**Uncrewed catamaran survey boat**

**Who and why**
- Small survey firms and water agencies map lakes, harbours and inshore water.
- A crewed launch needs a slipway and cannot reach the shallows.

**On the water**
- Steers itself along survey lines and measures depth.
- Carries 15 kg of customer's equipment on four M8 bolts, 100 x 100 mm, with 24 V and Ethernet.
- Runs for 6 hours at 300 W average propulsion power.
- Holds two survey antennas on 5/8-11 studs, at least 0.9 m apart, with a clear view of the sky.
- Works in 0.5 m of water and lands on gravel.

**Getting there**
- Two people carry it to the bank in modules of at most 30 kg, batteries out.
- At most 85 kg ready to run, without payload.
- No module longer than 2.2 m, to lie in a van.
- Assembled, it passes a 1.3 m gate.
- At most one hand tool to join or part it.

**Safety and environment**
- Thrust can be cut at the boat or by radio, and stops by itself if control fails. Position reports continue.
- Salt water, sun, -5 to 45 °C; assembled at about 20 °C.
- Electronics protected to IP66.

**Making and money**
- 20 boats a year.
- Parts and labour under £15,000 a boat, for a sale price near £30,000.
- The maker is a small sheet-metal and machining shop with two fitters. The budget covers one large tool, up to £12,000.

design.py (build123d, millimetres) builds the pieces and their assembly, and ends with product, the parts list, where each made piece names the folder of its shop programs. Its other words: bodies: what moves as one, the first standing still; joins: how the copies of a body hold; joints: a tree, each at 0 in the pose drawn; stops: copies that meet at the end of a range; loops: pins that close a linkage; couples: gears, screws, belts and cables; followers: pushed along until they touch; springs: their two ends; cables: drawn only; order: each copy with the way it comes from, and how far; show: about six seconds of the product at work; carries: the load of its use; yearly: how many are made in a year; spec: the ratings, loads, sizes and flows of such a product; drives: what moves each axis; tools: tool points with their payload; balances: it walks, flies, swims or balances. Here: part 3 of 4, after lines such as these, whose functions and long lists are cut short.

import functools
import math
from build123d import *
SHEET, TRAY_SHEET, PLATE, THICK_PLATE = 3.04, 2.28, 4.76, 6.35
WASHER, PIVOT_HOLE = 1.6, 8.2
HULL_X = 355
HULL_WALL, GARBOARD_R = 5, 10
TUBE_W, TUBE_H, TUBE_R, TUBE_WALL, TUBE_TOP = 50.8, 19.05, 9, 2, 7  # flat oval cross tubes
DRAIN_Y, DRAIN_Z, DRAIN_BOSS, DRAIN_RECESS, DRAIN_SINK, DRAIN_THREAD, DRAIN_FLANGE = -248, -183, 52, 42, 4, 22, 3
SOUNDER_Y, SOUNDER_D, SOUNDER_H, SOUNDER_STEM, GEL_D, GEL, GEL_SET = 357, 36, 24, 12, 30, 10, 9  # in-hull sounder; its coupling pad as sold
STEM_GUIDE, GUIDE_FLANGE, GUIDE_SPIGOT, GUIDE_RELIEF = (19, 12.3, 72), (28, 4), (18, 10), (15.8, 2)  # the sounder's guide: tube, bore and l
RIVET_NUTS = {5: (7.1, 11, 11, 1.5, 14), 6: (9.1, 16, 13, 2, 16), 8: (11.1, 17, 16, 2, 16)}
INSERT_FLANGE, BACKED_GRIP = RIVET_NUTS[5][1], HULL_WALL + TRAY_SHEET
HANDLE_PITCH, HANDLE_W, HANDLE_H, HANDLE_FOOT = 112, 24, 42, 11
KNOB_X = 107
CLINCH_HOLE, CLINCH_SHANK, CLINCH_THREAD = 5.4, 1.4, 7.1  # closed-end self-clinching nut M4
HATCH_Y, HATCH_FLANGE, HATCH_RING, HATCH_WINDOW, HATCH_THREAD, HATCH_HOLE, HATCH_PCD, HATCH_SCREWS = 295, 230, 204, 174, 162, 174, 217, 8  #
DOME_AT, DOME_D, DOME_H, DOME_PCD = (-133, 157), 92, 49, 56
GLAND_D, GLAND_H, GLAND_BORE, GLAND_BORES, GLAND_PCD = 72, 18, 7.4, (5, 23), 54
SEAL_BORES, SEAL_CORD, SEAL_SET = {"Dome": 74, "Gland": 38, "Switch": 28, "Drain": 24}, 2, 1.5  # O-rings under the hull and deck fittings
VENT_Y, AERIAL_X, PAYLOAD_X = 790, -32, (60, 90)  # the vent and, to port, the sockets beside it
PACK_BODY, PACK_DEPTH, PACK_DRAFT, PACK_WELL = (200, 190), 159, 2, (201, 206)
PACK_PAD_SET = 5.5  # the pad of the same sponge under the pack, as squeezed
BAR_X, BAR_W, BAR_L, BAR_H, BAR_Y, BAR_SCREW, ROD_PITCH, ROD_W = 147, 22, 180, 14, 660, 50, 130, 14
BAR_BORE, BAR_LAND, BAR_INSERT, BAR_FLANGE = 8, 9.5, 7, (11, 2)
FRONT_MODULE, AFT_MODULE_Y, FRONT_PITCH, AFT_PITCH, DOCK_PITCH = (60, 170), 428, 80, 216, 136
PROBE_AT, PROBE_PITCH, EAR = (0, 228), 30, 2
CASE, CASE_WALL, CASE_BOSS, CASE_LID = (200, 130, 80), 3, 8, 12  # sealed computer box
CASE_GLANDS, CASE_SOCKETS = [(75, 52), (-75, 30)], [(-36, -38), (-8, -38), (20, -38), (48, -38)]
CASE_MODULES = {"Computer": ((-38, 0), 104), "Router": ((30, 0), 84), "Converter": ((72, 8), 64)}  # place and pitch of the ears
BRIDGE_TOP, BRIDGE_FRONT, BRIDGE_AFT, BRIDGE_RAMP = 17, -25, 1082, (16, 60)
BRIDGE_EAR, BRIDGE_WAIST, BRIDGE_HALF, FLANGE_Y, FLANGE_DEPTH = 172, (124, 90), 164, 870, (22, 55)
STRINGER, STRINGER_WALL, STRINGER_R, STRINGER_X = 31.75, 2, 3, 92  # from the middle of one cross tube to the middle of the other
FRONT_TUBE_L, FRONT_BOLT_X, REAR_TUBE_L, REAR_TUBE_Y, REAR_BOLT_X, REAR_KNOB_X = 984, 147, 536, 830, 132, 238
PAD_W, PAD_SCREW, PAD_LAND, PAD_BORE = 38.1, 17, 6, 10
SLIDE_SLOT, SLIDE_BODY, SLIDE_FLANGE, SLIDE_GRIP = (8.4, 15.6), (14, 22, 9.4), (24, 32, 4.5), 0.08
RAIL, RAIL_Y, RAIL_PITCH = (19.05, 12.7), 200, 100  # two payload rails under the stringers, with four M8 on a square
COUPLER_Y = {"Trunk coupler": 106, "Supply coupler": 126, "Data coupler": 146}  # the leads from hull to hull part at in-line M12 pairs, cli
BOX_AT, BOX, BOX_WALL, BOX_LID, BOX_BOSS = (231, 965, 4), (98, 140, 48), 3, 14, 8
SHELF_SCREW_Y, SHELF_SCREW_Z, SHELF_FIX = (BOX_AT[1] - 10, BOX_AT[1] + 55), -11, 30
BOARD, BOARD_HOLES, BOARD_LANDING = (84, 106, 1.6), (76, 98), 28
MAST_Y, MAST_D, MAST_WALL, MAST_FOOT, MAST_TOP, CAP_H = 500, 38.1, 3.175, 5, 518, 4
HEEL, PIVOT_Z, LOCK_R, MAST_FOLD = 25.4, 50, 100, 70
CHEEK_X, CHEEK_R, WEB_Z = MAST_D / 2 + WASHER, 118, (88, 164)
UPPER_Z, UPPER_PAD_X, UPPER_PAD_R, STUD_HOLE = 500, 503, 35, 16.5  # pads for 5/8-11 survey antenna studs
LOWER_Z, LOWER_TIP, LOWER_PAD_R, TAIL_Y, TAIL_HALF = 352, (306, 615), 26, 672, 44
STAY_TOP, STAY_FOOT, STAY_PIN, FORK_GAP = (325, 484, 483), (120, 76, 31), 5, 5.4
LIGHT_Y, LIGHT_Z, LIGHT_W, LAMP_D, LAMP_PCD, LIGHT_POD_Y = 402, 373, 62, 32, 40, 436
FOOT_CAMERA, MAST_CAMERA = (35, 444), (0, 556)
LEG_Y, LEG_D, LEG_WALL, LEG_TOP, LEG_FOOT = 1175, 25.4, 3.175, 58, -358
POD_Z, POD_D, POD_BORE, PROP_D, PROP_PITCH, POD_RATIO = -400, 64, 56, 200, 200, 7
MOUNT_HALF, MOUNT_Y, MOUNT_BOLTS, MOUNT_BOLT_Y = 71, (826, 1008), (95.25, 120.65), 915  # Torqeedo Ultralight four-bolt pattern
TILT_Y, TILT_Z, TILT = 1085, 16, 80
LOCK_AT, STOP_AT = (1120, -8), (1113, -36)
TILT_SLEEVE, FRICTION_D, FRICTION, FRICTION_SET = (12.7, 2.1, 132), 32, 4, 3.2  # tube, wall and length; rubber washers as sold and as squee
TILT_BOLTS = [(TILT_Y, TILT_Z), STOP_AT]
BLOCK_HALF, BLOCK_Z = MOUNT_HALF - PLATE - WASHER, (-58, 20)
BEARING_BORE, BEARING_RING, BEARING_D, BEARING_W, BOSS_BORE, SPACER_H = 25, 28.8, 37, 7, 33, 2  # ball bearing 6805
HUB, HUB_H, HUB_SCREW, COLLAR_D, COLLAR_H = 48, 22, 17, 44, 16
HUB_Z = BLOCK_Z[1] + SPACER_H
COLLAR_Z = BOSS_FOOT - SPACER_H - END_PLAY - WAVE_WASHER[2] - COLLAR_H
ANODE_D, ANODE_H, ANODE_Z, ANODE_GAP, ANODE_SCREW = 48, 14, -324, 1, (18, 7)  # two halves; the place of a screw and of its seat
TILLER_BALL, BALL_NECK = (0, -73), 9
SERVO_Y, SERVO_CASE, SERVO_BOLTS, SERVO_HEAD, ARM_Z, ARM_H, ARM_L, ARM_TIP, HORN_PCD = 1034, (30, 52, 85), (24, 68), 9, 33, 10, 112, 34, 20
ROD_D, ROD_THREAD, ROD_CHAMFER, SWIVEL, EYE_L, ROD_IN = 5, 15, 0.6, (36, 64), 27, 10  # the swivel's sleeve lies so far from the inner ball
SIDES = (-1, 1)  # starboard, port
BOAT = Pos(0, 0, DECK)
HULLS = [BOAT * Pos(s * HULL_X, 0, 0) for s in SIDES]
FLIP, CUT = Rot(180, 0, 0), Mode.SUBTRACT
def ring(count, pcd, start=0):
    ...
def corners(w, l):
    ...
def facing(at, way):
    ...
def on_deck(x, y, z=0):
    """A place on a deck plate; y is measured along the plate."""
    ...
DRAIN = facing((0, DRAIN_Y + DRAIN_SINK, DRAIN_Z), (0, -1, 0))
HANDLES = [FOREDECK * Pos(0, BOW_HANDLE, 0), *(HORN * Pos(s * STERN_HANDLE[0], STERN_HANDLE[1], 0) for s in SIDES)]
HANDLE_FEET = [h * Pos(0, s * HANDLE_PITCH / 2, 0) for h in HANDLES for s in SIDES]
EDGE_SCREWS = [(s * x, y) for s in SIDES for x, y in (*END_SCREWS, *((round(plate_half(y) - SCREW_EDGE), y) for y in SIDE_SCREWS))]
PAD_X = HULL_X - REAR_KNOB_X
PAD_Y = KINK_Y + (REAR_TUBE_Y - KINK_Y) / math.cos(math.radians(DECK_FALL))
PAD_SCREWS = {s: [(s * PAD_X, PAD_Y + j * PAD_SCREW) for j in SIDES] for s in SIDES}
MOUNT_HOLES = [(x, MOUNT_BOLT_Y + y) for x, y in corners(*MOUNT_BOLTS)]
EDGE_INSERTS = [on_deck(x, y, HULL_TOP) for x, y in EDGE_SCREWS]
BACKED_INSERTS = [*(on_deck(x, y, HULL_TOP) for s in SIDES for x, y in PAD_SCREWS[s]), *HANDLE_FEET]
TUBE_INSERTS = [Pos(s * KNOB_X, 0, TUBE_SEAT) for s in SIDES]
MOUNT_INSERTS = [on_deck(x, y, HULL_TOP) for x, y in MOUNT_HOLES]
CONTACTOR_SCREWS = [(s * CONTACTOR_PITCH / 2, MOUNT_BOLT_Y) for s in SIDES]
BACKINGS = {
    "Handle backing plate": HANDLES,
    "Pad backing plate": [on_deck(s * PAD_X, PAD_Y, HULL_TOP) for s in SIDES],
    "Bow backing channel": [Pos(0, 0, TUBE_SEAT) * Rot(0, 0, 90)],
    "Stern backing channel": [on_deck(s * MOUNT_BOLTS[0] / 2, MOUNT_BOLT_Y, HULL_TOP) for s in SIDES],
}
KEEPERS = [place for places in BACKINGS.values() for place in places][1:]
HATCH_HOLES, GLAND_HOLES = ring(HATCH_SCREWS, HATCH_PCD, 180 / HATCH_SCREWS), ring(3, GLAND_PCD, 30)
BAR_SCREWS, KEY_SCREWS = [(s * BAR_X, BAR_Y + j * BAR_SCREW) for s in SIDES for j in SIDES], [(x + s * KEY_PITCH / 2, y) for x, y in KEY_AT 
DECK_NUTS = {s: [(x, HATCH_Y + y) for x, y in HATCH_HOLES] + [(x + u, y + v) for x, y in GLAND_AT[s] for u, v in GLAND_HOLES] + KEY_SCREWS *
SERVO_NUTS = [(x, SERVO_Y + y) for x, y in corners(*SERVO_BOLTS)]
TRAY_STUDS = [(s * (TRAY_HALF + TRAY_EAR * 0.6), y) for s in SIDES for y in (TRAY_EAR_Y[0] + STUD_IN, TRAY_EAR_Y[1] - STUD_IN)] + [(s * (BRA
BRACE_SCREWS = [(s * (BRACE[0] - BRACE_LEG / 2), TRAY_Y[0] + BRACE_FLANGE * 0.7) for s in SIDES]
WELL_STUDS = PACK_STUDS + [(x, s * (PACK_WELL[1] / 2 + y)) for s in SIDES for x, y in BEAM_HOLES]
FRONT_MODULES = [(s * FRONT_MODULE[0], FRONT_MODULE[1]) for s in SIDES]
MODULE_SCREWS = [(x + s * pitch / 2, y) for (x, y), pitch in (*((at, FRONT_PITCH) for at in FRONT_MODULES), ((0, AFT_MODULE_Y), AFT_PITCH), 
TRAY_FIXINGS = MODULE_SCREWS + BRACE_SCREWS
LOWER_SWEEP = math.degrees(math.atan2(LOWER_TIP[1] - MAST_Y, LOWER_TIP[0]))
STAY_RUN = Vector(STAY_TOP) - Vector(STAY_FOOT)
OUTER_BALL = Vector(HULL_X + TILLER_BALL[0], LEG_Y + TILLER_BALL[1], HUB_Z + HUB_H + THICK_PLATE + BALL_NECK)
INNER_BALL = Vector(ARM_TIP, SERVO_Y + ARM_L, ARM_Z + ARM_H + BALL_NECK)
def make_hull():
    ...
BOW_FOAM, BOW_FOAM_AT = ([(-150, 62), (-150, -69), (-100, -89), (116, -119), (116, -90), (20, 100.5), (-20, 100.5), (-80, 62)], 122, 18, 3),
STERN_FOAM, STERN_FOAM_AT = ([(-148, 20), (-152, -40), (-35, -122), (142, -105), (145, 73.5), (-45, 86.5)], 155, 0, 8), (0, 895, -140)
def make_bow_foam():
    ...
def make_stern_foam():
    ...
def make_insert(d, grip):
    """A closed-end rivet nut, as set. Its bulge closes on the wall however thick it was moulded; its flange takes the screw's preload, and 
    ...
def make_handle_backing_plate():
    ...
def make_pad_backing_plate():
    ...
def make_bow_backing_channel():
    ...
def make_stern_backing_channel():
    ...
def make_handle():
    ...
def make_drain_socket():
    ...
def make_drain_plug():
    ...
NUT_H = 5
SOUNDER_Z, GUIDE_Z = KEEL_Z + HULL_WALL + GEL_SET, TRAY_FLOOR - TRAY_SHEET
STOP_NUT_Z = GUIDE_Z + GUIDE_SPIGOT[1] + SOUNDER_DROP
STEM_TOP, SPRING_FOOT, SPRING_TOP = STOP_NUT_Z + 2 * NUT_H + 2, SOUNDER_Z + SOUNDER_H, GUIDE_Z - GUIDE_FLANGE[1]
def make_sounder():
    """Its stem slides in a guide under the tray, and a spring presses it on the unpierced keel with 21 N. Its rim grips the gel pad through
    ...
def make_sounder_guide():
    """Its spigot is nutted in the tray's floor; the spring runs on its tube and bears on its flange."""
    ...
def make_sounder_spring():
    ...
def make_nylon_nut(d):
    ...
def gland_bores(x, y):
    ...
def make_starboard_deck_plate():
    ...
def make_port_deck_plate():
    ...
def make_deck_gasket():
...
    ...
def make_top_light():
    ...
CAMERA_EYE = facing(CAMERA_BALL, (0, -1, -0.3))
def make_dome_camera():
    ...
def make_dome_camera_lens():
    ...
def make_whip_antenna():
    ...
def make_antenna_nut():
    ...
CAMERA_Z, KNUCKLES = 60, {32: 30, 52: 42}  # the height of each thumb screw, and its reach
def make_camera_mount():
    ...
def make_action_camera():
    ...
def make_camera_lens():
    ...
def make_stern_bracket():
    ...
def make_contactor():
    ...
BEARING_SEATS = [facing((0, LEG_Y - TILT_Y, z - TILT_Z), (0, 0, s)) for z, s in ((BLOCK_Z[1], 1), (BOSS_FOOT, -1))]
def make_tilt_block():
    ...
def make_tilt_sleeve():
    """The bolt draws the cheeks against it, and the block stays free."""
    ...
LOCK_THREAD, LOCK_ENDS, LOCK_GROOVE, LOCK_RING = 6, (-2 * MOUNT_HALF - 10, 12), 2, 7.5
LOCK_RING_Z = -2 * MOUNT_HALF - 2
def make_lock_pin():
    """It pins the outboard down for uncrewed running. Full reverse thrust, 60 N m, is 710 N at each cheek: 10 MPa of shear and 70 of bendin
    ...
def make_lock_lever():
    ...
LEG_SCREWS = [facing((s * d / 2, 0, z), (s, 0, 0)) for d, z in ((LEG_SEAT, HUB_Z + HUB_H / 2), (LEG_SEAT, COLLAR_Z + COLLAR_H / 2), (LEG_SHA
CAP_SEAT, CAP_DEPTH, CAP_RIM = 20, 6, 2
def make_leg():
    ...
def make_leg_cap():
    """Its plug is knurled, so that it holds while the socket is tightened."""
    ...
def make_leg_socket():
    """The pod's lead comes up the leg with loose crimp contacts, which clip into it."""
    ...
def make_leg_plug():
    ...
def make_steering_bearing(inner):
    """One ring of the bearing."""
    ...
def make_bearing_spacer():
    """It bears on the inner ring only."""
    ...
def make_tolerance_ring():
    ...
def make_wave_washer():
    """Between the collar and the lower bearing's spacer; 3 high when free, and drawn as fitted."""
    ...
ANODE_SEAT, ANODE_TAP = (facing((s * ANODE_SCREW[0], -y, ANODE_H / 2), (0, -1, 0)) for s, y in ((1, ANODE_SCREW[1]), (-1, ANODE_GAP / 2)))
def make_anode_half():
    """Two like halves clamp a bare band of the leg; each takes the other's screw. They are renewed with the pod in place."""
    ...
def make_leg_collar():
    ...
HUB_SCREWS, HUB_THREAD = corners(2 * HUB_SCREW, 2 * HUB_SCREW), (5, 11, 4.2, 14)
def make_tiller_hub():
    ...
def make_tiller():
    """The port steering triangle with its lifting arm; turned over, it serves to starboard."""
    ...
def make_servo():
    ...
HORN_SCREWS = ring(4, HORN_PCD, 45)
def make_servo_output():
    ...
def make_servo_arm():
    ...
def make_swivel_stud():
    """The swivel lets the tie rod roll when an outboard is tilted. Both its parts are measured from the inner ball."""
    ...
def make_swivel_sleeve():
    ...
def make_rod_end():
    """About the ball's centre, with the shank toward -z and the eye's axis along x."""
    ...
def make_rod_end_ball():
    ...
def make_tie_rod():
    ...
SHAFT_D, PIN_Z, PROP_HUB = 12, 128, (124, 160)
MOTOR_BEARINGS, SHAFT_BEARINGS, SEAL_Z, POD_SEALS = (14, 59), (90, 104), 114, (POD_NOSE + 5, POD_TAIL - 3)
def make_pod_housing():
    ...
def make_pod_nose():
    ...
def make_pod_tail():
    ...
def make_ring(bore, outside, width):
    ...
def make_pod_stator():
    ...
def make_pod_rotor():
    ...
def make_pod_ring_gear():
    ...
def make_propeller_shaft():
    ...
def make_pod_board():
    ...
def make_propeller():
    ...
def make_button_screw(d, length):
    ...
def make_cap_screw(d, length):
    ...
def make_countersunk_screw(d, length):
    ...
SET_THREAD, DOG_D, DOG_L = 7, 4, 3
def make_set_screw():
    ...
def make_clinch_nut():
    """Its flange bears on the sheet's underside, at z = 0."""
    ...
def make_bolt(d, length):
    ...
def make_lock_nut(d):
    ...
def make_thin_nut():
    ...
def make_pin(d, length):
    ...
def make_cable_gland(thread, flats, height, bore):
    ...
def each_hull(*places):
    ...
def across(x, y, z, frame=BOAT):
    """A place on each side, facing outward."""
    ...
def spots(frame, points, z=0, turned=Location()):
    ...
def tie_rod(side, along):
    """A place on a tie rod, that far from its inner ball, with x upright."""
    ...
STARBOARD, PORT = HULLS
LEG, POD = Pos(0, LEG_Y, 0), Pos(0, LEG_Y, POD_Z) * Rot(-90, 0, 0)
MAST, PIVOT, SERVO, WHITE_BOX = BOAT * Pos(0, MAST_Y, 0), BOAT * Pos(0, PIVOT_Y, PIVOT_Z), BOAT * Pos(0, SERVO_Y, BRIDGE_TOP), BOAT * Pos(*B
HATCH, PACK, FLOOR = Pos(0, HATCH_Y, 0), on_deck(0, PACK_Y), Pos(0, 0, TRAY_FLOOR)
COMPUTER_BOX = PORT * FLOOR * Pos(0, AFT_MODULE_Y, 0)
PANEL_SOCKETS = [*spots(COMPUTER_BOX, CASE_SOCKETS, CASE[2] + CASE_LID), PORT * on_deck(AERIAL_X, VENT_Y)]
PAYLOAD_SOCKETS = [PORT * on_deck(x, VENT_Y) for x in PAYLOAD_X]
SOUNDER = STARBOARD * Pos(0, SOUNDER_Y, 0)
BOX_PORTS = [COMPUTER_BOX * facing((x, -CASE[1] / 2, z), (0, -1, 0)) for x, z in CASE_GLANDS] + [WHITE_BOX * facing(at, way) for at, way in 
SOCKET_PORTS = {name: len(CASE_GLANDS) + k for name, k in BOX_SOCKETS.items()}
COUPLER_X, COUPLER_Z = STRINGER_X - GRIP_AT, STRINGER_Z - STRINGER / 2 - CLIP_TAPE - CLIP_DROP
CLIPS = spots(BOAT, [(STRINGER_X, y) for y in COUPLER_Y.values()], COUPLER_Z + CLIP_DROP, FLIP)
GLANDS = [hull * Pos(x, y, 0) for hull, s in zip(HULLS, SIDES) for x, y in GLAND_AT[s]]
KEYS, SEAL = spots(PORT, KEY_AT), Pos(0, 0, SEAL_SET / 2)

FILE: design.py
BARS = [on_deck(s * BAR_X, BAR_Y) for s in SIDES]
BAR_STUDS = [bar * Pos(0, s * ROD_PITCH / 2, BAR_H) for bar in BARS for s in SIDES]
TUBES = [BOAT * Pos(0, 0, TUBE_TOP - TUBE_H / 2), BOAT * Pos(0, REAR_TUBE_Y, BRIDGE_TOP - SHEET - TUBE_H / 2)]
BRIDGE_BOLTS = [tube * Pos(s * x, 0, 0) for tube, x in zip(TUBES, (FRONT_BOLT_X, REAR_BOLT_X)) for s in SIDES]
STAYS = [BOAT * Plane((s * STAY_FOOT[0], *STAY_FOOT[1:]), (s, 0, 0), (0, STAY_RUN.Y, STAY_RUN.Z)).location for s in SIDES]
FORK_HALF, TIE_SPAN = FORK_GAP / 2 + 2.5, (OUTER_BALL - INNER_BALL).length
WHIP = BOAT * Pos(-LOWER_TIP[0], LOWER_TIP[1], LOWER_Z)
DOME_CAMERA = BOAT * Pos(0, LIGHT_POD_Y, LIGHT_Z - LIGHT_W / 2)
CAMERAS = [BOAT * Pos(*FOOT_CAMERA, BRIDGE_TOP), BOAT * Pos(*MAST_CAMERA, LOWER_Z) * Rot(0, 0, 180)]
OUTER_BALLS, INNER_BALLS = ([BOAT * Pos(s * ball.X, ball.Y, ball.Z) for s in SIDES] for ball in (OUTER_BALL, INNER_BALL))
TILLER_Z = HUB_Z + HUB_H + THICK_PLATE / 2

TILT_BLOCK = Pos(0, TILT_Y, TILT_Z)
ANODE_HALVES = [LEG * Pos(0, 0, ANODE_Z) * Rot(0, 0, a) for a in (0, 180)]
LOCK_PINS = [hull * Plane((s * MOUNT_HALF, *LOCK_AT), (0, 0, 1), (s, 0, 0)).location for hull, s in zip(HULLS, SIDES)]
FRONT = {"Heading sensor": (STARBOARD, 0), "Radio": (STARBOARD, 1), "Diode module": (PORT, 1), "Fuse block": (PORT, 0)}

PLACES = {
    "Hull": HULLS,
    "Insert": each_hull(*EDGE_INSERTS),
    "Long insert": each_hull(*BACKED_INSERTS),
    "Mount insert": each_hull(*MOUNT_INSERTS),
    "Tube insert": each_hull(*TUBE_INSERTS),
    **{name: each_hull(*(place * Pos(0, 0, -HULL_WALL) for place in places)) for name, places in BACKINGS.items()},
    "Keeper nut": each_hull(*(place * Pos(0, 0, -BACKED_GRIP) for place in KEEPERS)),
    "Keeper screw with seal and thread lock": each_hull(*KEEPERS),
    "Handle": each_hull(*HANDLES),
    "Handle screw": each_hull(*(foot * Pos(0, 0, HANDLE_FOOT) for foot in HANDLE_FEET)),
    "Drain socket": each_hull(DRAIN),
    "Drain nut": each_hull(DRAIN * Pos(0, 0, -HULL_WALL) * FLIP),
    "Drain plug": each_hull(DRAIN * Pos(0, 0, DRAIN_FLANGE)),
    "Drain O-ring": each_hull(DRAIN * SEAL),
    "Bow foam": each_hull(Pos(*BOW_FOAM_AT)),
    "Stern foam": each_hull(Pos(*STERN_FOAM_AT)),
    "Sounder": [SOUNDER * Pos(0, 0, SOUNDER_Z)],
    "Sounder nut": [SOUNDER * Pos(0, 0, STOP_NUT_Z + k * NUT_H) for k in range(2)],
    "Sounder guide": [SOUNDER * Pos(0, 0, GUIDE_Z)],
    "Guide nut": [SOUNDER * FLOOR],
    "Sounder spring": [SOUNDER * Pos(0, 0, SPRING_FOOT)],
    "Sounder pad": [SOUNDER * Pos(0, 0, SOUNDER_Z - GEL)],
    "Deck gasket": HULLS,
    "Starboard deck plate": [STARBOARD],
    "Port deck plate": [PORT],
    "Deck screw": [hull * on_deck(x, y) for hull, s in zip(HULLS, SIDES) for x, y in EDGE_SCREWS + PAD_SCREWS[s]],
    "Clinch nut": [place for hull, s in zip(HULLS, SIDES) for place in (*(hull * on_deck(x, y, -SHEET) for x, y in DECK_NUTS[s]), *spots(hull * FLOOR, TRAY_FIXINGS, -TRAY_SHEET))],
    "Tray stud": each_hull(*spots(Location(), TRAY_STUDS, 0, FLIP), *spots(PACK, WELL_STUDS, 0, FLIP)),
    "Tray nut": each_hull(*spots(Location(), TRAY_STUDS, -SHEET - TRAY_SHEET, FLIP), *spots(PACK, WELL_STUDS, -SHEET - TRAY_SHEET, FLIP)),
    "Equipment tray": HULLS,
    "Tray brace": HULLS,
    "Pack tray": each_hull(PACK),
    "Deck beam": each_hull(*(PACK * Rot(0, 0, a) * Pos(0, PACK_WELL[1] / 2, -SHEET) for a in (180, 0))),
    "Pack pad": each_hull(PACK * Pos(0, 0, -PACK_DEPTH - PACK_PAD_SET)),
    "Pack seat": each_hull(PACK),
    "Propulsion pack": each_hull(PACK),
    "Pack bar": each_hull(*BARS),
    "Bar screw": each_hull(*(on_deck(x, y, BAR_LAND) for x, y in BAR_SCREWS)),
    "Bar insert": each_hull(*BAR_STUDS),
    "Pack rod": each_hull(*(on_deck(0, BAR_Y + s * ROD_PITCH / 2, BAR_H) for s in SIDES)),
    "Pack knob": each_hull(*(stud * Pos(0, 0, PLATE) for stud in BAR_STUDS)),
    "Hatch flange": each_hull(HATCH),
    "Hatch screw": each_hull(*spots(HATCH, HATCH_HOLES, HATCH_LIP)),
    "Flange O-ring": each_hull(HATCH * Pos(0, 0, HATCH_GROOVE / 2)),
    "Hatch O-ring": each_hull(HATCH * Pos(0, 0, HATCH_SEAT - HATCH_GROOVE / 2)),
    "Hatch ring": each_hull(HATCH),
    "Hatch window": each_hull(HATCH * Pos(0, 0, HATCH_PANE)),
    "Satellite dome": [STARBOARD * Pos(*DOME_AT)],
    "Dome O-ring": [STARBOARD * Pos(*DOME_AT) * SEAL],
    "Dome screw": spots(STARBOARD * Pos(*DOME_AT), ring(3, DOME_PCD), -SHEET, FLIP),
    "Deck gland": GLANDS,
    "Gland O-ring": [gland * SEAL for gland in GLANDS],
    "Gland screw": [place for gland in GLANDS for place in spots(gland, GLAND_HOLES, 8)],
    "Gland blank": [GLANDS[gland] * Pos(*gland_bores(0, 0)[bore], GLAND_H) for gland, bore in ((0, 1), (0, 4), (1, 1))],
    "Key switch": KEYS,
    "Key": KEYS,
    "Switch O-ring": [key * SEAL for key in KEYS],
    "Switch screw": spots(PORT, KEY_SCREWS, 5),
    "Vent": each_hull(on_deck(0, VENT_Y)),
    "Vent nut": each_hull(on_deck(0, VENT_Y, -SHEET) * FLIP),
    "Service dock": each_hull(FLOOR * HATCH),
    "Service pack": each_hull(FLOOR * HATCH * Pos(0, 0, DOCK_FLOOR)),
    "Leak probe": each_hull(FLOOR * Pos(*PROBE_AT)),
    "Autopilot": [STARBOARD * FLOOR * Pos(0, AFT_MODULE_Y, 0)],
    **{name: [hull * FLOOR * Pos(*FRONT_MODULES[k])] for name, (hull, k) in FRONT.items()},
    "Tray screw with nylon patch": each_hull(*spots(FLOOR, MODULE_SCREWS, EAR), *spots(FLOOR, BRACE_SCREWS, TRAY_SHEET)),
    "Computer box": [COMPUTER_BOX],
    **{name: [COMPUTER_BOX * Pos(*at, CASE_BOSS) * Rot(0, 0, 90)] for name, (at, _) in CASE_MODULES.items()},
    "Module screw with thread lock": spots(COMPUTER_BOX, CASE_TAPS, CASE_BOSS + EAR),
    "Computer box lid": [COMPUTER_BOX * Pos(0, 0, CASE[2])],
    "Lid screw": spots(COMPUTER_BOX, CASE_LID_SCREWS, CASE[2] + 5) + spots(WHITE_BOX, BOX_LID_SCREWS, BOX[2] + 5),
    "Box gland": [port for k, port in enumerate(BOX_PORTS) if k not in SOCKET_PORTS.values()],
    **{name: [BOX_PORTS[k]] for name, k in SOCKET_PORTS.items()},
    "Gland nut": [port * Pos(0, 0, -BOX_WALL) * FLIP for port in BOX_PORTS],
    "Panel socket": PANEL_SOCKETS,
    "Payload socket": PAYLOAD_SOCKETS,
    "Socket nut": [place * Pos(0, 0, -(CASE_WALL if k < len(CASE_SOCKETS) else SHEET)) * FLIP for k, place in enumerate(PANEL_SOCKETS + PAYLOAD_SOCKETS)],
    "Router antenna": [WHITE_BOX * Pos(0, 0, BOX[2] + BOX_LID - BOX_WALL)],
    "Tube pad": [hull * on_deck(-s * PAD_X, PAD_Y) for hull, s in zip(HULLS, SIDES)],
    "Pad screw": [hull * on_deck(x, y, PAD_LAND) for hull, s in zip(HULLS, SIDES) for x, y in PAD_SCREWS[-s]],
    "Bridge plate": [BOAT],
    "Stringer": [BOAT * Pos(s * STRINGER_X, 0, 0) for s in SIDES],
    "Payload rail": [BOAT * Pos(0, RAIL_Y + y, RAIL_Z) for y in (0, RAIL_PITCH)],
    "Front tube": TUBES[:1],
    "Rear tube": TUBES[1:],
    "Crush sleeve": [tube * Pos(x, 0, -TUBE_H / 2) for tube, holes in zip(TUBES, (FRONT_HOLES, REAR_HOLES)) for x in holes],
    "Slide bush": [TUBES[1] * Pos(x, 0, 0) * face * Pos(0, 0, -TUBE_H / 2) for face in (Location(), FLIP) for x in REAR_SLOTS],
    "Tube cap": [tube * Plane((s * length / 2, 0, 0), (0, 1, 0), (s, 0, 0)).location for tube, length in zip(TUBES, (FRONT_TUBE_L, REAR_TUBE_L)) for s in SIDES],
    "Bridge bolt": [bolt * Pos(0, 0, TUBE_H / 2 + SHEET) for bolt in BRIDGE_BOLTS],
    "Bridge washer": [bolt * Pos(0, 0, -TUBE_H / 2) * FLIP for bolt in BRIDGE_BOLTS],
    "Bridge nut": [bolt * Pos(0, 0, -TUBE_H / 2 - WASHER) * FLIP for bolt in BRIDGE_BOLTS],
    "Tube knob": [TUBES[0] * Pos(s * (HULL_X + j * KNOB_X), 0, TUBE_H / 2) for s in SIDES for j in SIDES] + [TUBES[1] * Pos(x, 0, TUBE_H / 2 + SLIDE_FLANGE[2]) for x in REAR_SLOTS],
    "Box shelf": [BOAT],
    "Shelf screw": [BOAT * facing((BRIDGE_HALF + SHEET, y, SHELF_SCREW_Z), (1, 0, 0)) for y in SHELF_SCREW_Y],
    "Shelf nut": [BOAT * facing((BRIDGE_HALF - SHEET, y, SHELF_SCREW_Z), (-1, 0, 0)) for y in SHELF_SCREW_Y],
    "White box": [WHITE_BOX],
    "White box screw": spots(WHITE_BOX, [(0, s * SHELF_FIX) for s in SIDES], -SHEET, FLIP),
    "Drive board": [WHITE_BOX * Pos(0, 0, BOX_BOSS + 2)],
    "Board screw": spots(WHITE_BOX, corners(*BOARD_HOLES), BOX_BOSS + 2 + BOARD[2]),
    "White box lid": [WHITE_BOX * Pos(0, 0, BOX[2])],
    "Lead splitter": [BOAT * Pos(*SPLITTER_AT, BRIDGE_TOP)],
    **{name: [BOAT * facing((COUPLER_X, y, COUPLER_Z), (1, 0, 0))] for name, y in COUPLER_Y.items()},
    "Coupler clip": CLIPS,
    "Clip tape": CLIPS,
    "Starboard cheek": [PIVOT],
    "Port cheek": [PIVOT],
    "Foot bolt": spots(BOAT, FOOT_BOLTS, BRIDGE_TOP + SHEET),
    "Foot nut": spots(BOAT, FOOT_BOLTS + [(s * STAY_FOOT[0], STAY_FOOT[1]) for s in SIDES], BRIDGE_TOP - SHEET, FLIP),
    "Eye bolt": spots(BOAT, [(s * STAY_FOOT[0], STAY_FOOT[1]) for s in SIDES], BRIDGE_TOP),
    "Mast bolt": across(CHEEK_X + SHEET, 0, 0, PIVOT)[:1],
    "Mast nut": across(CHEEK_X + SHEET, 0, 0, PIVOT)[1:],
    "Mast washer": across(MAST_D / 2, 0, 0, PIVOT) + across(MAST_D / 2, 0, LOCK_R, PIVOT),
    "Mast knob": across(CHEEK_X + SHEET, 0, LOCK_R, PIVOT),
    "Mast tube": [MAST],
    "Mast heel": [PIVOT],
    "Mast cap": [MAST * Pos(0, 0, MAST_TOP)],
    "Upper spreader": [MAST * Pos(0, 0, UPPER_Z)],
    "Lower spreader": [MAST * Pos(0, 0, LOWER_Z)],
    "Upper web": [MAST * Rot(0, 0, a) * Pos(MAST_D / 2, 0, UPPER_Z - SHEET) * Rot(90, 0, 0) for a in (180, 0)],
    "Lower web": [MAST * Rot(0, 0, a) * Pos(MAST_D / 2, 0, LOWER_Z - SHEET) * Rot(90, 0, 0) for a in (180 - LOWER_SWEEP, LOWER_SWEEP)],
    "Stay lug": [BOAT * Pos(s * STAY_TOP[0], *STAY_TOP[1:]) * Plane.YZ.location for s in SIDES],
    "Stay": STAYS,
    "Rigging screw": STAYS,
    "Stay bolt": across(STAY_TOP[0] + FORK_HALF, *STAY_TOP[1:]),
    "Stay nut": [place * Pos(0, 0, -2 * FORK_HALF) * FLIP for place in across(STAY_TOP[0] + FORK_HALF, *STAY_TOP[1:])],
    "Stay pin": across(STAY_FOOT[0] + FORK_HALF, *STAY_FOOT[1:]),
    "Light housing": [MAST],
    "Lamp insert": spots(MAST * LIGHT_FACE, ring(4, LAMP_PCD, 45)),
    "Stem bush": [MAST * place for place in LIGHT_MOUNTS],
    "Grommet": [MAST * port for port in LIGHT_PORTS],
    "Housing screw with nylon patch": [MAST * screw * Pos(0, 0, LIGHT_BACK) for screw in LIGHT_SCREWS],
    "Lamp": [MAST * LIGHT_FACE],
    "Lamp screw": spots(MAST * LIGHT_FACE, ring(4, LAMP_PCD, 45), 2),
    "Top light": [DOME_CAMERA * Pos(0, 0, LIGHT_W)],
    "Dome camera": [DOME_CAMERA],
    "Dome camera lens": [DOME_CAMERA * CAMERA_EYE],
    "Whip antenna": [WHIP],
    "Antenna nut": [WHIP * Pos(0, 0, -SHEET) * FLIP],
    "Camera mount": CAMERAS,
    "Action camera": [camera * Pos(0, 0, CAMERA_Z) for camera in CAMERAS],
    "Camera lens": [camera * Pos(0, 0, CAMERA_Z) for camera in CAMERAS],
    "Stern bracket": HULLS,
    "Mount bolt": each_hull(*(on_deck(x, y, PLATE) for x, y in MOUNT_HOLES)),
    "Motor contactor": each_hull(on_deck(0, MOUNT_BOLT_Y, PLATE)),
    "Contactor screw with thread lock": each_hull(*(on_deck(x, y, PLATE + EAR) for x, y in CONTACTOR_SCREWS)),
    "Tilt bolt": [hull * facing((s * (MOUNT_HALF + WASHER), *bolt), (s, 0, 0)) for hull, s in zip(HULLS, SIDES) for bolt in TILT_BOLTS],
    "Tilt nut": [hull * facing((-s * (MOUNT_HALF + WASHER), *bolt), (-s, 0, 0)) for hull, s in zip(HULLS, SIDES) for bolt in TILT_BOLTS],
    "Bracket washer": each_hull(*(place for bolt in TILT_BOLTS for place in across(MOUNT_HALF, *bolt, Location()))),
    "Tilt sleeve": each_hull(*(facing((0, *bolt), (1, 0, 0)) for bolt in TILT_BOLTS)),
    "Tilt washer": each_hull(*across(BLOCK_HALF + WASHER - FRICTION_SET, TILT_Y, TILT_Z, Location())),
    "Lock pin": LOCK_PINS,
    "Lock lever": LOCK_PINS,
    "Lock pin O-ring": [pin * Pos(0, 0, LOCK_RING_Z) for pin in LOCK_PINS],
    "Tilt block": each_hull(TILT_BLOCK),
    **{f"Steering bearing {ring}": each_hull(*(TILT_BLOCK * seat * Pos(0, 0, -BEARING_W) for seat in BEARING_SEATS)) for ring in ("outer", "inner")},
    "Tolerance ring": each_hull(*(TILT_BLOCK * seat * Pos(0, 0, -BEARING_W) for seat in BEARING_SEATS)),
    "Bearing spacer": each_hull(*(TILT_BLOCK * seat for seat in BEARING_SEATS)),
    "Leg": each_hull(LEG),
    "Leg cap": each_hull(LEG * Pos(0, 0, LEG_TOP)),
    "Leg socket": each_hull(LEG * Pos(0, 0, LEG_TOP + CAP_RIM)),
    "Leg plug": each_hull(LEG * Pos(0, 0, LEG_TOP + CAP_RIM)),
    "Anode half": each_hull(*ANODE_HALVES),
    "Anode screw with thread lock": each_hull(*(half * ANODE_SEAT for half in ANODE_HALVES)),
    "Leg collar": each_hull(LEG * Pos(0, 0, COLLAR_Z)),
    "Wave washer": each_hull(LEG * Pos(0, 0, COLLAR_Z + COLLAR_H)),
    "Tiller hub": each_hull(LEG * Pos(0, 0, HUB_Z)),
    "Set screw": each_hull(*(LEG * screw * Pos(0, 0, SET_THREAD) for screw in LEG_SCREWS)),
    "Tiller": [hull * LEG * Pos(0, 0, TILLER_Z) * Rot(0, a, 0) for hull, a in zip(HULLS, (180, 0))],
    "Tiller screw": each_hull(*spots(LEG, HUB_SCREWS, TILLER_Z + THICK_PLATE / 2)),
    "Pod housing": each_hull(POD),
    "Pod nose": each_hull(POD),
    "Pod tail": each_hull(POD),
    "Pod O-ring": each_hull(*(POD * Pos(0, 0, z) for z in POD_SEALS)),
    "Pod driver board": each_hull(POD),
    "Pod stator": each_hull(POD),
    "Pod rotor": each_hull(POD),
    "Rotor bearing": each_hull(*(POD * Pos(0, 0, z) for z in MOTOR_BEARINGS)),
    "Pod ring gear": each_hull(POD),
    "Propeller shaft": each_hull(POD),
    "Shaft bearing": each_hull(*(POD * Pos(0, 0, z) for z in SHAFT_BEARINGS)),
    "Shaft seal": each_hull(POD * Pos(0, 0, SEAL_Z)),
    "Shear pin": each_hull(POD * facing((-12, 0, PIN_Z), (1, 0, 0))),
    "Propeller": each_hull(POD),
    "Propeller washer": each_hull(POD * Pos(0, 0, PROP_HUB[1])),
    "Propeller nut": each_hull(POD * Pos(0, 0, PROP_HUB[1] + WASHER)),
    "Steering servo": [SERVO],
    "Servo nut": spots(BOAT, SERVO_NUTS, BRIDGE_TOP - SHEET),
    "Servo screw": spots(SERVO, corners(*SERVO_BOLTS), 5),
    "Servo output": [SERVO],
    "Servo arm": [SERVO * Pos(0, 0, ARM_Z - BRIDGE_TOP)],
    "Arm screw": spots(SERVO, HORN_SCREWS, ARM_Z + ARM_H - BRIDGE_TOP),
    "Swivel stud": [tie_rod(s, 0) for s in SIDES],
    "Swivel sleeve": [tie_rod(s, 0) for s in SIDES],
    "Tie rod": [tie_rod(s, SWIVEL[1] - ROD_IN) for s in SIDES],
    "Rod nut": [place for s in SIDES for place in (tie_rod(s, SWIVEL[1]), tie_rod(s, TIE_SPAN - EYE_L) * FLIP, tie_rod(s, EYE_L))],
    "Rod end": [tie_rod(s, TIE_SPAN) for s in SIDES] + [tie_rod(s, 0) * FLIP for s in SIDES],
    "Rod end ball": OUTER_BALLS + INNER_BALLS,
    "Rod end screw": [ball * Pos(0, 0, BALL_NECK) for ball in OUTER_BALLS + INNER_BALLS],
}


def copies(name, piece):
    return [place * piece for place in PLACES[name]]


if __name__ == "__main__":
    assembly = Compound(children=[
        *copies("Hull", make_hull()),  # Hull
        *copies("Insert", make_insert(5, HULL_WALL)),  # Insert
        *copies("Long insert", make_insert(5, BACKED_GRIP)),  # Long insert
        *copies("Mount insert", make_insert(6, BACKED_GRIP)),  # Mount insert
        *copies("Tube insert", make_insert(8, BACKED_GRIP)),  # Tube insert
        *copies("Handle backing plate", make_handle_backing_plate()),  # Handle backing plate
        *copies("Pad backing plate", make_pad_backing_plate()),  # Pad backing plate
        *copies("Handle", make_handle()),  # Handle
        *copies("Handle screw", make_cap_screw(5, 30)),  # Handle screw
        *copies("Drain socket", make_drain_socket()),  # Drain socket
        *copies("Drain nut", make_nylon_nut(DRAIN_THREAD)),  # Drain nut
        *copies("Drain plug", make_drain_plug()),  # Drain plug
        *copies("Drain O-ring", make_o_ring(SEAL_BORES["Drain"], SEAL_CORD)),  # Drain O-ring
        *copies("Bow backing channel", make_bow_backing_channel()),  # Bow backing channel
        *copies("Stern backing channel", make_stern_backing_channel()),  # Stern backing channel
        *copies("Keeper nut", make_clinch_nut()),  # Keeper nut
        *copies("Keeper screw with seal and thread lock", make_countersunk_screw(4, 12)),  # Keeper screw with seal and thread lock
        *copies("Bow foam", make_bow_foam()),  # Bow foam
        *copies("Stern foam", make_stern_foam()),  # Stern foam
        *copies("Sounder", make_sounder()),  # Sounder
        *copies("Sounder nut", make_nylon_nut(SOUNDER_STEM)),  # Sounder nut
        *copies("Sounder pad", make_pin(GEL_D, GEL)),  # Sounder pad
        *copies("Sounder guide", make_sounder_guide()),  # Sounder guide
        *copies("Guide nut", make_nylon_nut(GUIDE_SPIGOT[0])),  # Guide nut
        *copies("Sounder spring", make_sounder_spring()),  # Sounder spring
        *copies("Deck gasket", make_deck_gasket()),  # Deck gasket
        *copies("Starboard deck plate", make_starboard_deck_plate()),  # Starboard deck plate
        *copies("Port deck plate", make_port_deck_plate()),  # Port deck plate
        *copies("Deck screw", make_button_screw(5, 20)),  # Deck screw
        *copies("Clinch nut", make_clinch_nut()),  # Clinch nut
        *copies("Tray stud", make_pin(5, 15)),  # Tray stud
        *copies("Tray nut", make_lock_nut(5)),  # Tray nut
        *copies("Equipment tray", make_equipment_tray()),  # Equipment tray
        *copies("Tray brace", make_tray_brace()),  # Tray brace
        *copies("Pack tray", make_pack_tray()),  # Pack tray
        *copies("Deck beam", make_deck_beam()),  # Deck beam
        *copies("Pack pad", make_pack_pad()),  # Pack pad
        *copies("Pack seat", make_pack_seat()),  # Pack seat
        *copies("Propulsion pack", make_propulsion_pack()),  # Propulsion pack
        *copies("Pack bar", make_pack_bar()),  # Pack bar
        *copies("Bar screw", make_cap_screw(4, 16)),  # Bar screw
        *copies("Bar insert", make_bar_insert()),  # Bar insert
        *copies("Pack rod", make_pack_rod()),  # Pack rod
        *copies("Pack knob", make_knob(32, 5, 12)),  # Pack knob
        *copies("Hatch flange", make_hatch_flange()),  # Hatch flange
        *copies("Hatch screw", make_button_screw(4, 12)),  # Hatch screw
        *copies("Flange O-ring", make_o_ring(HATCH_SEAL, HATCH_CORD)),  # Flange O-ring
        *copies("Hatch O-ring", make_o_ring(HATCH_SEAL, HATCH_CORD)),  # Hatch O-ring
        *copies("Hatch ring", make_hatch_ring()),  # Hatch ring
        *copies("Hatch window", make_hatch_window()),  # Hatch window
        *copies("Satellite dome", make_satellite_dome()),  # Satellite dome
        *copies("Dome O-ring", make_o_ring(SEAL_BORES["Dome"], SEAL_CORD)),  # Dome O-ring
        *copies("Dome screw", make_button_screw(4, 8)),  # Dome screw
        *copies("Deck gland", make_deck_gland()),  # Deck gland
        *copies("Gland O-ring", make_o_ring(SEAL_BORES["Gland"], SEAL_CORD)),  # Gland O-ring
        *copies("Gland screw", make_button_screw(4, 16)),  # Gland screw
        *copies("Gland blank", make_gland_blank()),  # Gland blank
        *copies("Key switch", make_key_switch()),  # Key switch
        *copies("Key", make_key()),  # Key
        *copies("Switch O-ring", make_o_ring(SEAL_BORES["Switch"], SEAL_CORD)),  # Switch O-ring
        *copies("Switch screw", make_button_screw(4, 12)),  # Switch screw
        *copies("Vent", make_vent()),  # Vent
        *copies("Vent nut", make_nylon_nut(12)),  # Vent nut
        *copies("Service dock", make_service_dock()),  # Service dock
        *copies("Service pack", make_service_pack()),  # Service pack
        *copies("Leak probe", make_leak_probe()),  # Leak probe

        *copies("Autopilot", make_module("Autopilot")),  # Autopilot
        *copies("Heading sensor", make_module("Heading sensor")),  # Heading sensor
        *copies("Radio", make_module("Radio")),  # Radio
        *copies("Diode module", make_module("Diode module")),  # Diode module
        *copies("Fuse block", make_module("Fuse block")),  # Fuse block
        *copies("Tray screw with nylon patch", make_button_screw(4, 8)),  # Tray screw with nylon patch
        *copies("Computer box", make_computer_box()),  # Computer box
        *copies("Computer", make_module("Computer")),  # Computer
        *copies("Router", make_module("Router")),  # Router
        *copies("Converter", make_module("Converter")),  # Converter
        *copies("Module screw with thread lock", make_button_screw(4, 6)),  # Module screw with thread lock
        *copies("Computer box lid", make_computer_box_lid()),  # Computer box lid
        *copies("Lid screw", make_button_screw(4, 12)),  # Lid screw
        *copies("Box gland", make_cable_gland(12, 15, 22, 7)),  # Box gland
        *copies("Control socket", make_panel_socket(PLUGGED)),  # Control socket
        *copies("Trunk socket", make_panel_socket(PLUGGED)),  # Trunk socket
        *copies("Gland nut", make_nylon_nut(12)),  # Gland nut
        *copies("Router antenna", make_router_antenna()),  # Router antenna
        *copies("Panel socket", make_panel_socket(PLUGGED)),  # Panel socket
        *copies("Payload socket", make_panel_socket(CAPPED)),  # Payload socket
        *copies("Socket nut", make_nylon_nut(12)),  # Socket nut
        *copies("Tube pad", make_tube_pad()),  # Tube pad
        *copies("Pad screw", make_cap_screw(5, 30)),  # Pad screw
        *copies("Bridge plate", make_bridge_plate()),  # Bridge plate
        *copies("Stringer", make_stringer()),  # Stringer
        *copies("Payload rail", make_payload_rail()),  # Payload rail
        *copies("Front tube", make_front_tube()),  # Front tube
        *copies("Rear tube", make_rear_tube()),  # Rear tube
        *copies("Crush sleeve", make_crush_sleeve()),  # Crush sleeve
        *copies("Slide bush", make_slide_bush()),  # Slide bush
        *copies("Tube cap", make_tube_cap()),  # Tube cap
        *copies("Bridge bolt", make_bolt(8, 35)),  # Bridge bolt
        *copies("Bridge washer", make_ring(8.4, 16, WASHER)),  # Bridge washer
        *copies("Bridge nut", make_lock_nut(8)),  # Bridge nut
        *copies("Tube knob", make_knob(48, 8, 40)),  # Tube knob
        *copies("Box shelf", make_box_shelf()),  # Box shelf
        *copies("Shelf screw", make_button_screw(5, 16)),  # Shelf screw
        *copies("Shelf nut", make_lock_nut(5)),  # Shelf nut
        *copies("White box", make_white_box()),  # White box
        *copies("White box screw", make_button_screw(4, 8)),  # White box screw
        *copies("Drive board", make_drive_board()),  # Drive board
        *copies("Board screw", make_button_screw(3, 6)),  # Board screw
        *copies("White box lid", make_white_box_lid()),  # White box lid
        *copies("Lead splitter", make_lead_splitter()),  # Lead splitter
        *copies("Supply coupler", make_coupler()),  # Supply coupler
        *copies("Trunk coupler", make_coupler()),  # Trunk coupler
        *copies("Data coupler", make_coupler()),  # Data coupler
        *copies("Coupler clip", make_coupler_clip()),  # Coupler clip
        *copies("Clip tape", make_clip_tape()),  # Clip tape
        *copies("Starboard cheek", make_starboard_cheek()),  # Starboard cheek
        *copies("Port cheek", make_port_cheek()),  # Port cheek
        *copies("Foot bolt", make_bolt(6, 16)),  # Foot bolt
        *copies("Foot nut", make_lock_nut(6)),  # Foot nut
        *copies("Eye bolt", make_eye_bolt()),  # Eye bolt
        *copies("Mast bolt", make_bolt(8, 60)),  # Mast bolt
        *copies("Mast nut", make_lock_nut(8)),  # Mast nut
        *copies("Mast washer", make_ring(8.4, 16, WASHER)),  # Mast washer
        *copies("Mast knob", make_knob(42, 8, 18)),  # Mast knob
        *copies("Mast tube", make_mast_tube()),  # Mast tube
        *copies("Mast heel", make_mast_heel()),  # Mast heel
        *copies("Mast cap", make_mast_cap()),  # Mast cap
        *copies("Upper spreader", make_upper_spreader()),  # Upper spreader
        *copies("Lower spreader", make_lower_spreader()),  # Lower spreader
        *copies("Upper web", make_upper_web()),  # Upper web
        *copies("Lower web", make_lower_web()),  # Lower web
        *copies("Stay lug", make_stay_lug()),  # Stay lug
        *copies("Stay", make_stay()),  # Stay
        *copies("Rigging screw", make_rigging_screw()),  # Rigging screw
        *copies("Stay bolt", make_cap_screw(5, 20)),  # Stay bolt
        *copies("Stay nut", make_lock_nut(5)),  # Stay nut
        *copies("Stay pin", make_stay_pin()),  # Stay pin
        *copies("Light housing", make_light_housing()),  # Light housing
        *copies("Lamp insert", make_ring(3, 4, -6)),  # Lamp insert
        *copies("Stem bush", make_ring(*STEM_BUSH)),  # Stem bush
        *copies("Grommet", make_grommet()),  # Grommet
        *copies("Housing screw with nylon patch", make_button_screw(3, 12)),  # Housing screw with nylon patch
        *copies("Lamp", make_lamp()),  # Lamp
        *copies("Lamp screw", make_button_screw(3, 8)),  # Lamp screw
        *copies("Top light", make_top_light()),  # Top light
        *copies("Dome camera", make_dome_camera()),  # Dome camera
        *copies("Dome camera lens", make_dome_camera_lens()),  # Dome camera lens
        *copies("Whip antenna", make_whip_antenna()),  # Whip antenna
        *copies("Antenna nut", make_antenna_nut()),  # Antenna nut
        *copies("Camera mount", make_camera_mount()),  # Camera mount
        *copies("Action camera", make_action_camera()),  # Action camera
        *copies("Camera lens", make_camera_lens()),  # Camera lens
        *copies("Stern bracket", make_stern_bracket()),  # Stern bracket
        *copies("Mount bolt", make_bolt(6, 30)),  # Mount bolt
        *copies("Motor contactor", make_contactor()),  # Motor contactor
        *copies("Contactor screw with thread lock", make_button_screw(4, 6)),  # Contactor screw with thread lock
        *copies("Tilt bolt", make_bolt(8, 160)),  # Tilt bolt
        *copies("Tilt nut", make_lock_nut(8)),  # Tilt nut
        *copies("Bracket washer", make_ring(8.4, 16, WASHER)),  # Bracket washer
        *copies("Tilt sleeve", make_tilt_sleeve()),  # Tilt sleeve
        *copies("Tilt washer", make_ring(13, FRICTION_D, FRICTION)),  # Tilt washer
        *copies("Lock pin", make_lock_pin()),  # Lock pin
        *copies("Lock lever", make_lock_lever()),  # Lock lever
        *copies("Lock pin O-ring", make_o_ring(LOCK_RING, 1.5)),  # Lock pin O-ring
        *copies("Tilt block", make_tilt_block()),  # Tilt block
        *copies("Steering bearing outer", make_steering_bearing(False)),  # Steering bearing outer
        *copies("Steering bearing inner", make_steering_bearing(True)),  # Steering bearing inner
        *copies("Tolerance ring", make_tolerance_ring()),  # Tolerance ring
        *copies("Bearing spacer", make_bearing_spacer()),  # Bearing spacer
        *copies("Leg", make_leg()),  # Leg
        *copies("Leg cap", make_leg_cap()),  # Leg cap
        *copies("Leg socket", make_leg_socket()),  # Leg socket
        *copies("Leg plug", make_leg_plug()),  # Leg plug
        *copies("Anode half", make_anode_half()),  # Anode half
        *copies("Anode screw with thread lock", make_cap_screw(4, 16)),  # Anode screw with thread lock
        *copies("Leg collar", make_leg_collar()),  # Leg collar
        *copies("Wave washer", make_wave_washer()),  # Wave washer
        *copies("Tiller hub", make_tiller_hub()),  # Tiller hub
        *copies("Set screw", make_set_screw()),  # Set screw
        *copies("Tiller", make_tiller()),  # Tiller
        *copies("Tiller screw", make_button_screw(5, 16)),  # Tiller screw
        *copies("Pod housing", make_pod_housing()),  # Pod housing
        *copies("Pod nose", make_pod_nose()),  # Pod nose
        *copies("Pod tail", make_pod_tail()),  # Pod tail
        *copies("Pod O-ring", make_o_ring(POD_BORE - 3.6, 2)),  # Pod O-ring
        *copies("Pod driver board", make_pod_board()),  # Pod driver board
        *copies("Pod stator", make_pod_stator()),  # Pod stator
        *copies("Pod rotor", make_pod_rotor()),  # Pod rotor
        *copies("Rotor bearing", make_ring(8, 16, 5)),  # Rotor bearing
        *copies("Pod ring gear", make_pod_ring_gear()),  # Pod ring gear
        *copies("Propeller shaft", make_propeller_shaft()),  # Propeller shaft
        *copies("Shaft bearing", make_ring(SHAFT_D, 28, 8)),  # Shaft bearing
        *copies("Shaft seal", make_ring(SHAFT_D - 0.02, 24, 7)),  # Shaft seal
        *copies("Shear pin", make_pin(3, 24)),  # Shear pin
        *copies("Propeller", make_propeller()),  # Propeller
        *copies("Propeller washer", make_ring(8.4, 16, WASHER)),  # Propeller washer
        *copies("Propeller nut", make_lock_nut(8)),  # Propeller nut
        *copies("Steering servo", make_servo()),  # Steering servo
        *copies("Servo nut", make_clinch_nut()),  # Servo nut
        *copies("Servo screw", make_button_screw(4, 12)),  # Servo screw
        *copies("Servo output", make_servo_output()),  # Servo output
        *copies("Servo arm", make_servo_arm()),  # Servo arm
        *copies("Arm screw", make_cap_screw(4, 16)),  # Arm screw
        *copies("Swivel stud", make_swivel_stud()),  # Swivel stud
        *copies("Swivel sleeve", make_swivel_sleeve()),  # Swivel sleeve
        *copies("Tie rod", make_tie_rod()),  # Tie rod
        *copies("Rod nut", make_thin_nut()),  # Rod nut
        *copies("Rod end", make_rod_end()),  # Rod end
        *copies("Rod end ball", make_rod_end_ball()),  # Rod end ball
        *copies("Rod end screw", make_cap_screw(5, 25)),  # Rod end screw
    ])


# The product

SIDE_NAMES = {-1: "starboard", 1: "port"}
UP, DOWN, AHEAD, ASTERN, TO_PORT, TO_STARBOARD = [0, 0, 1], [0, 0, -1], [0, -1, 0], [0, 1, 0], [1, 0, 0], [-1, 0, 0]
RED, GREY, BLACK, WHITE, STEEL = "#d81e22 plastic", "#9aa3ab paint", "black plastic", "white plastic", "stainless steel"
SHEET_ALLOY, BAR_ALLOY, A4 = "aluminium 5052-H32", "aluminium 6061-T6", "stainless steel 316"
EPDM = {"finish": "black rubber", "material": "rubber EPDM"}
# The outboard is sold with a long leg and a kayak mount; here only its pod is bought, and the short leg and the mount are made
POD_UNIT = "Torqeedo Ultralight 403 motor pod, brushless 29.6 V 400 W with Hall sensors, driver and planetary gearbox 7:1"
HATCH_UNIT = "6 inch screw hatch lid with clear centre"
SERVO_UNIT = "sealed brushless rotary servo actuator 24 V 40 W, geared 250:1, with driver and absolute encoder, IP66 and IP67"
SOUNDER_UNIT = "in-hull echo sounder 200 kHz, 12 V 1 W, on an M12 stem"
LEG_CONNECTOR = "sealed panel socket M16 with keyed plug, 2 poles of 25 A and 2 for data, IP66 and IP68"
STEERING_BEARING = "stainless deep groove ball bearing 6805-2RS, 25 x 37 x 7"
CLIP_UNIT = "weatherproof snap clip for 14 mm, on acrylic foam tape"
SWIVEL_UNIT = "push-pull swivel M5, male and female"


def xyz(point):
    return [round(v, 3) for v in point]


def at(place, *point):
    return xyz((place * Pos(*point)).position)


def axis_of(place):
    return [round(v, 5) for v in place.z_axis.direction]


def named(*names, side=0):
    """The copies of some pieces, or those of them that lie on one side."""
    return [f"{name}-{k}" for name in names for k, place in enumerate(PLACES[name], 1) if place.position.X * side >= 0]


def one(name, side):
    return named(name, side=side)[0]


def made(name, material, finish, **more):
    return {name: {"folder": name.lower().replace(" ", "_"), "material": material, "finish": finish, **more}}


def bought(names, what, finish, material, grams, *threads):
    piece = {"bought": what, "finish": finish, "material": material, "grams": grams, **({"threads": list(threads)} if threads else {})}
    return {name: piece for name in ([names] if isinstance(names, str) else names)}


def standard(what, *names, finish=STEEL, material=A4):
    return {name: {"bought": what, "finish": finish, "material": material} for name in names}


def thread(male, d, z0, z1, place=Location(), pitch=None):
    coarse = {3: 0.5, 4: 0.7, 5: 0.8, 6: 1, 8: 1.25}
    return {"male": male, "d": d, "pitch": pitch or coarse[d], "from": at(place, 0, 0, z0), "to": at(place, 0, 0, z1)}


def taps(d, z0, z1, points):
    return [thread(False, d, z0, z1, Pos(x, y)) for x, y in points]


def rivet_nut(name, d, grip, grips, grams):
    *_, high, tail = RIVET_NUTS[d]
    what = f"closed-end knurled blind rivet nut M{d} with large flange and under-head seal, grip {grips}"
    return {name: {**bought(name, what, STEEL, A4, grams, thread(False, d, -grip - high, 1.2 - grip - tail))[name], "set": True}}


PIECES = {
    **made("Hull", "HDPE", RED),
    **made("Handle backing plate", SHEET_ALLOY, "aluminium"),
    **made("Pad backing plate", SHEET_ALLOY, "aluminium"),
    **made("Bow backing channel", SHEET_ALLOY, "aluminium"),
    **made("Stern backing channel", SHEET_ALLOY, "aluminium"),
    **made("Sounder guide", "acetal (POM)", BLACK, threads=[thread(True, GUIDE_SPIGOT[0], GUIDE_SPIGOT[1], GUIDE_RELIEF[1], pitch=1.5)]),
    **made("Sounder spring", "stainless steel 304", STEEL),
    **made("Slide bush", "acetal (POM)", BLACK),
    **made("Bow foam", "foam", WHITE),
    **made("Stern foam", "foam", WHITE),
    **made("Deck gasket", "foam", "black rubber"),
    **made("Starboard deck plate", SHEET_ALLOY, GREY),
    **made("Port deck plate", SHEET_ALLOY, GREY),
    **made("Equipment tray", SHEET_ALLOY, "aluminium"),
    **made("Tray brace", SHEET_ALLOY, "aluminium"),
    **made("Pack tray", SHEET_ALLOY, "aluminium"),
    **made("Pack pad", "foam", "black rubber"),
    **made("Pack seat", "foam", "black rubber"),
    **made("Pack bar", "acetal (POM)", WHITE),
    **made("Pack rod", A4, STEEL),
    **made("Tube pad", BAR_ALLOY, GREY),
    **made("Bridge plate", SHEET_ALLOY, GREY),
    **made("Stringer", BAR_ALLOY, GREY),
    **made("Payload rail", BAR_ALLOY, GREY),
    **made("Front tube", BAR_ALLOY, GREY),
    **made("Rear tube", BAR_ALLOY, GREY),
    **made("Crush sleeve", BAR_ALLOY, "aluminium"),
    **made("Box shelf", SHEET_ALLOY, GREY),
    **made("Drive board", "FR4", "green plastic"),
    **made("Starboard cheek", SHEET_ALLOY, GREY),
    **made("Port cheek", SHEET_ALLOY, GREY),
    **made("Mast tube", BAR_ALLOY, GREY),
    **made("Mast heel", BAR_ALLOY, GREY),
    **made("Mast cap", BAR_ALLOY, GREY),
    **made("Upper spreader", SHEET_ALLOY, GREY),
    **made("Lower spreader", SHEET_ALLOY, GREY),
    **made("Upper web", SHEET_ALLOY, GREY),
    **made("Lower web", SHEET_ALLOY, GREY),
    **made("Stay lug", SHEET_ALLOY, GREY),
    **made("Light housing", "PA12", "#4a5056 plastic"),
    **made("Stern bracket", SHEET_ALLOY, "aluminium"),
    **made("Tilt block", "PA12", BLACK),
    **made("Tilt sleeve", BAR_ALLOY, "aluminium"),
    **made("Lock pin", A4, STEEL, threads=[thread(True, LOCK_THREAD, LOCK_ENDS[1], 2)]),
    **made("Bearing spacer", "acetal (POM)", BLACK),
    **made("Leg", BAR_ALLOY, "black anodised aluminium"),
    **made("Leg cap", BAR_ALLOY, "black paint", threads=[thread(False, 16, CAP_RIM, -CAP_DEPTH, pitch=1.5)]),
    **made("Leg collar", BAR_ALLOY, "black paint"),
    **made("Tiller hub", BAR_ALLOY, "black paint"),
    **made("Tiller", SHEET_ALLOY, "black paint"),
    **made("Servo arm", BAR_ALLOY, "aluminium"),
    **made("Tie rod", A4, STEEL),
    **made("Deck beam", SHEET_ALLOY, "aluminium"),
    **rivet_nut("Insert", 5, HULL_WALL, "3.5 to 6.5", 5),
    **rivet_nut("Long insert", 5, BACKED_GRIP, "6 to 9", 5),
    **rivet_nut("Mount insert", 6, BACKED_GRIP, "6 to 9", 10),
    **rivet_nut("Tube insert", 8, BACKED_GRIP, "6 to 9", 13),
    **bought("Handle", "bridge handle, 112 mm centres", BLACK, "PA6-GF30", 50),
    **bought("Drain socket", "drain plug M18 with through-hull socket and seals", WHITE, "PA6", 4, thread(False, 18, DRAIN_FLANGE, -12, pitch=1.5), thread(True, DRAIN_THREAD, -1, -12, pitch=1.5)),
    **bought("Drain nut", "nylon nut M22x1.5", BLACK, "PA6", 2, thread(False, DRAIN_THREAD, 0, NUT_H, pitch=1.5)),
    **bought("Drain plug", "drain plug M18 with through-hull socket and seals", WHITE, "PA6", 7, thread(True, 18, 0, -10, pitch=1.5)),
    **bought("Sounder", SOUNDER_UNIT, BLACK, "PVC", 90, thread(True, SOUNDER_STEM, STEM_TOP - SOUNDER_Z, STOP_NUT_Z - 3 - SOUNDER_Z, pitch=1.5)),
    **bought("Guide nut", "nylon nut M18x1.5", BLACK, "PA6", 2, thread(False, GUIDE_SPIGOT[0], 0, NUT_H, pitch=1.5)),
    **bought("Sounder pad", "gel coupling pad 30 x 10", "#c9d0d8 plastic", "silicone", 10),
    **bought(("Sounder nut", "Vent nut", "Gland nut", "Socket nut"), "nylon nut M12x1.5", BLACK, "PA6", 1, thread(False, 12, 0, NUT_H, pitch=1.5)),
    **bought(("Clinch nut", "Servo nut", "Keeper nut"), "closed-end self-clinching nut M4", STEEL, A4, 2, thread(False, 4, CLINCH_SHANK, CLINCH_SHANK - CLINCH_THREAD)),
    **bought("Propulsion pack", "Torqeedo lithium battery pack 29.6 V 31 Ah 915 Wh with protection board, thermistor and 30 A fuse, IP67", "#9aa3ab plastic", "PC-ABS", 6000),
    **bought("Pack knob", "wing knob 32 with stud M5x12", BLACK, "PA6-GF30", 7, thread(True, 5, 0, -12)),
    **bought("Bar insert", "knurled press-in insert M5 with flange", "brass", "brass C360", 3, thread(False, 5, 0, 0.5 - BAR_H)),
    **bought("Tube knob", "wing knob 48 with stud M8x40 and nylon locking patch", BLACK, "PA6-GF30", 29, thread(True, 8, 0, -40)),
    **bought("Mast knob", "wing knob 42 with stud M8x18", BLACK, "PA6-GF30", 17, thread(True, 8, 0, -18)),
    **bought("Hatch flange", "flange of a 6 inch screw hatch", BLACK, "PP", 150, thread(False, HATCH_THREAD, HATCH_SEAT, -14, pitch=HATCH_PITCH)),
    **bought("Hatch ring", HATCH_UNIT, "#e0382a plastic", "PP", 230, thread(True, HATCH_THREAD, -10, HATCH_SEAT, pitch=HATCH_PITCH)),
    **bought("Hatch window", HATCH_UNIT, "#c9d0d8 plastic", "PC", 170),
    **bought("Satellite dome", "GNSS receiver and antenna dome, NMEA 2000, 12 V 0.5 W, IP66 and IP67", WHITE, "ASA", 200, *taps(4, 0, 9, ring(3, DOME_PCD))),
    **bought("Deck gland", "domed deck cable gland with split seal for five cables", BLACK, "PA6-GF30", 50),
    **bought("Gland blank", "blanking plug for a cable gland", "black rubber", "rubber EPDM", 1),
    **bought("Panel socket", "sealed feed-through socket M12 with O-ring and keyed plug, IP66 and IP67", BLACK, "PA6-GF30", 12, thread(True, 12, 0, -10, pitch=1.5)),
    **bought("Payload socket", "sealed feed-through socket M12 with O-ring and cap, IP66 and IP67", BLACK, "PA6-GF30", 10, thread(True, 12, 0, -10, pitch=1.5)),
    **bought("Key switch", "battery isolator key switch 24 V 100 A, IP66", BLACK, "PA6-GF30", 85),
    **bought("Key", "battery isolator key switch 24 V 100 A, IP66", RED, "PA6", 10),
    **bought("Vent", "membrane pressure vent M12 with O-ring, IP66 and IP68", BLACK, "PA6", 3, thread(True, 12, 0, -10, pitch=1.5)),
    **bought("Service dock", "latching hot-swap dock with keyed contacts, 24 V 15 A", BLACK, "PC-ABS", 150),
    **bought("Service pack", "hot-swap lithium battery pack 24 V 20 Ah 480 Wh with protection board, thermistor and 15 A fuse", "#30343a plastic", "PC-ABS", 2850),
    **bought("Leak probe", "bilge water sensor 12 V", BLACK, "PVC", 15),
    **bought("Autopilot", "sealed marine autopilot controller 24 V 6 W with watchdog, Ethernet, two throttle ports and servo output, IP67", "#30343a paint", BAR_ALLOY, 700),
    **bought("Heading sensor", "sealed heading and attitude sensor 12 V 0.5 W, IP67", BLACK, "ABS", 70),
    **bought("Radio", "sealed telemetry radio 869 MHz 12 V 3 W with radio stop contact, IP67", "#30343a paint", BAR_ALLOY, 180),
    **bought("Diode module", "sealed ideal diode module for two packs, 24 V 20 A, IP67", BLACK, BAR_ALLOY, 160),
    **bought("Fuse block", "sealed fuse block 24 V with six blade fuses, IP67", BLACK, "PBT-GF30", 140),
    **bought("Computer box", "die-cast enclosure 200 x 130 x 92 with lugs, IP66", "aluminium", "aluminium A380", 600, *taps(4, CASE_BOSS, 2, CASE_TAPS), *taps(4, CASE[2], CASE[2] - 10, CASE_LID_SCREWS)),
    **bought("Computer box lid", "enclosure lid 200 x 130 with seal", "aluminium", "aluminium A380", 250),
    **bought("Computer", "fanless embedded computer 12 V 10 W", BLACK, BAR_ALLOY, 300),
    **bought("Router", "cellular and wireless router with four Ethernet ports, 12 V 4 W", "#3a5a8c paint", BAR_ALLOY, 90),
    **bought("Router antenna", "self-adhesive cellular and wireless strip antenna", BLACK, "ABS", 10),
    **bought("Converter", "isolated DC converter 24 V to 12 V 60 W", BLACK, BAR_ALLOY, 80),
    **bought("White box", "polycarbonate enclosure 140 x 98 x 62 with brass inserts, IP66 and IP67", WHITE, "PC", 140, *taps(3, BOX_BOSS + 2, 3, corners(*BOARD_HOLES)), *taps(4, 0, BOX_BOSS - 2, [(0, s * SHELF_FIX) for s in SIDES]),
             *taps(4, BOX[2], BOX[2] - 10, BOX_LID_SCREWS)),
    **bought("White box lid", "enclosure lid 140 x 98 with seal", WHITE, "PC", 90),
    **bought("Control socket", "sealed panel socket M12 with O-ring, leads and A-coded plug, 8 poles of 2 A, IP66 and IP67", BLACK, "PA6-GF30", 12, thread(True, 12, 0, -10, pitch=1.5)),
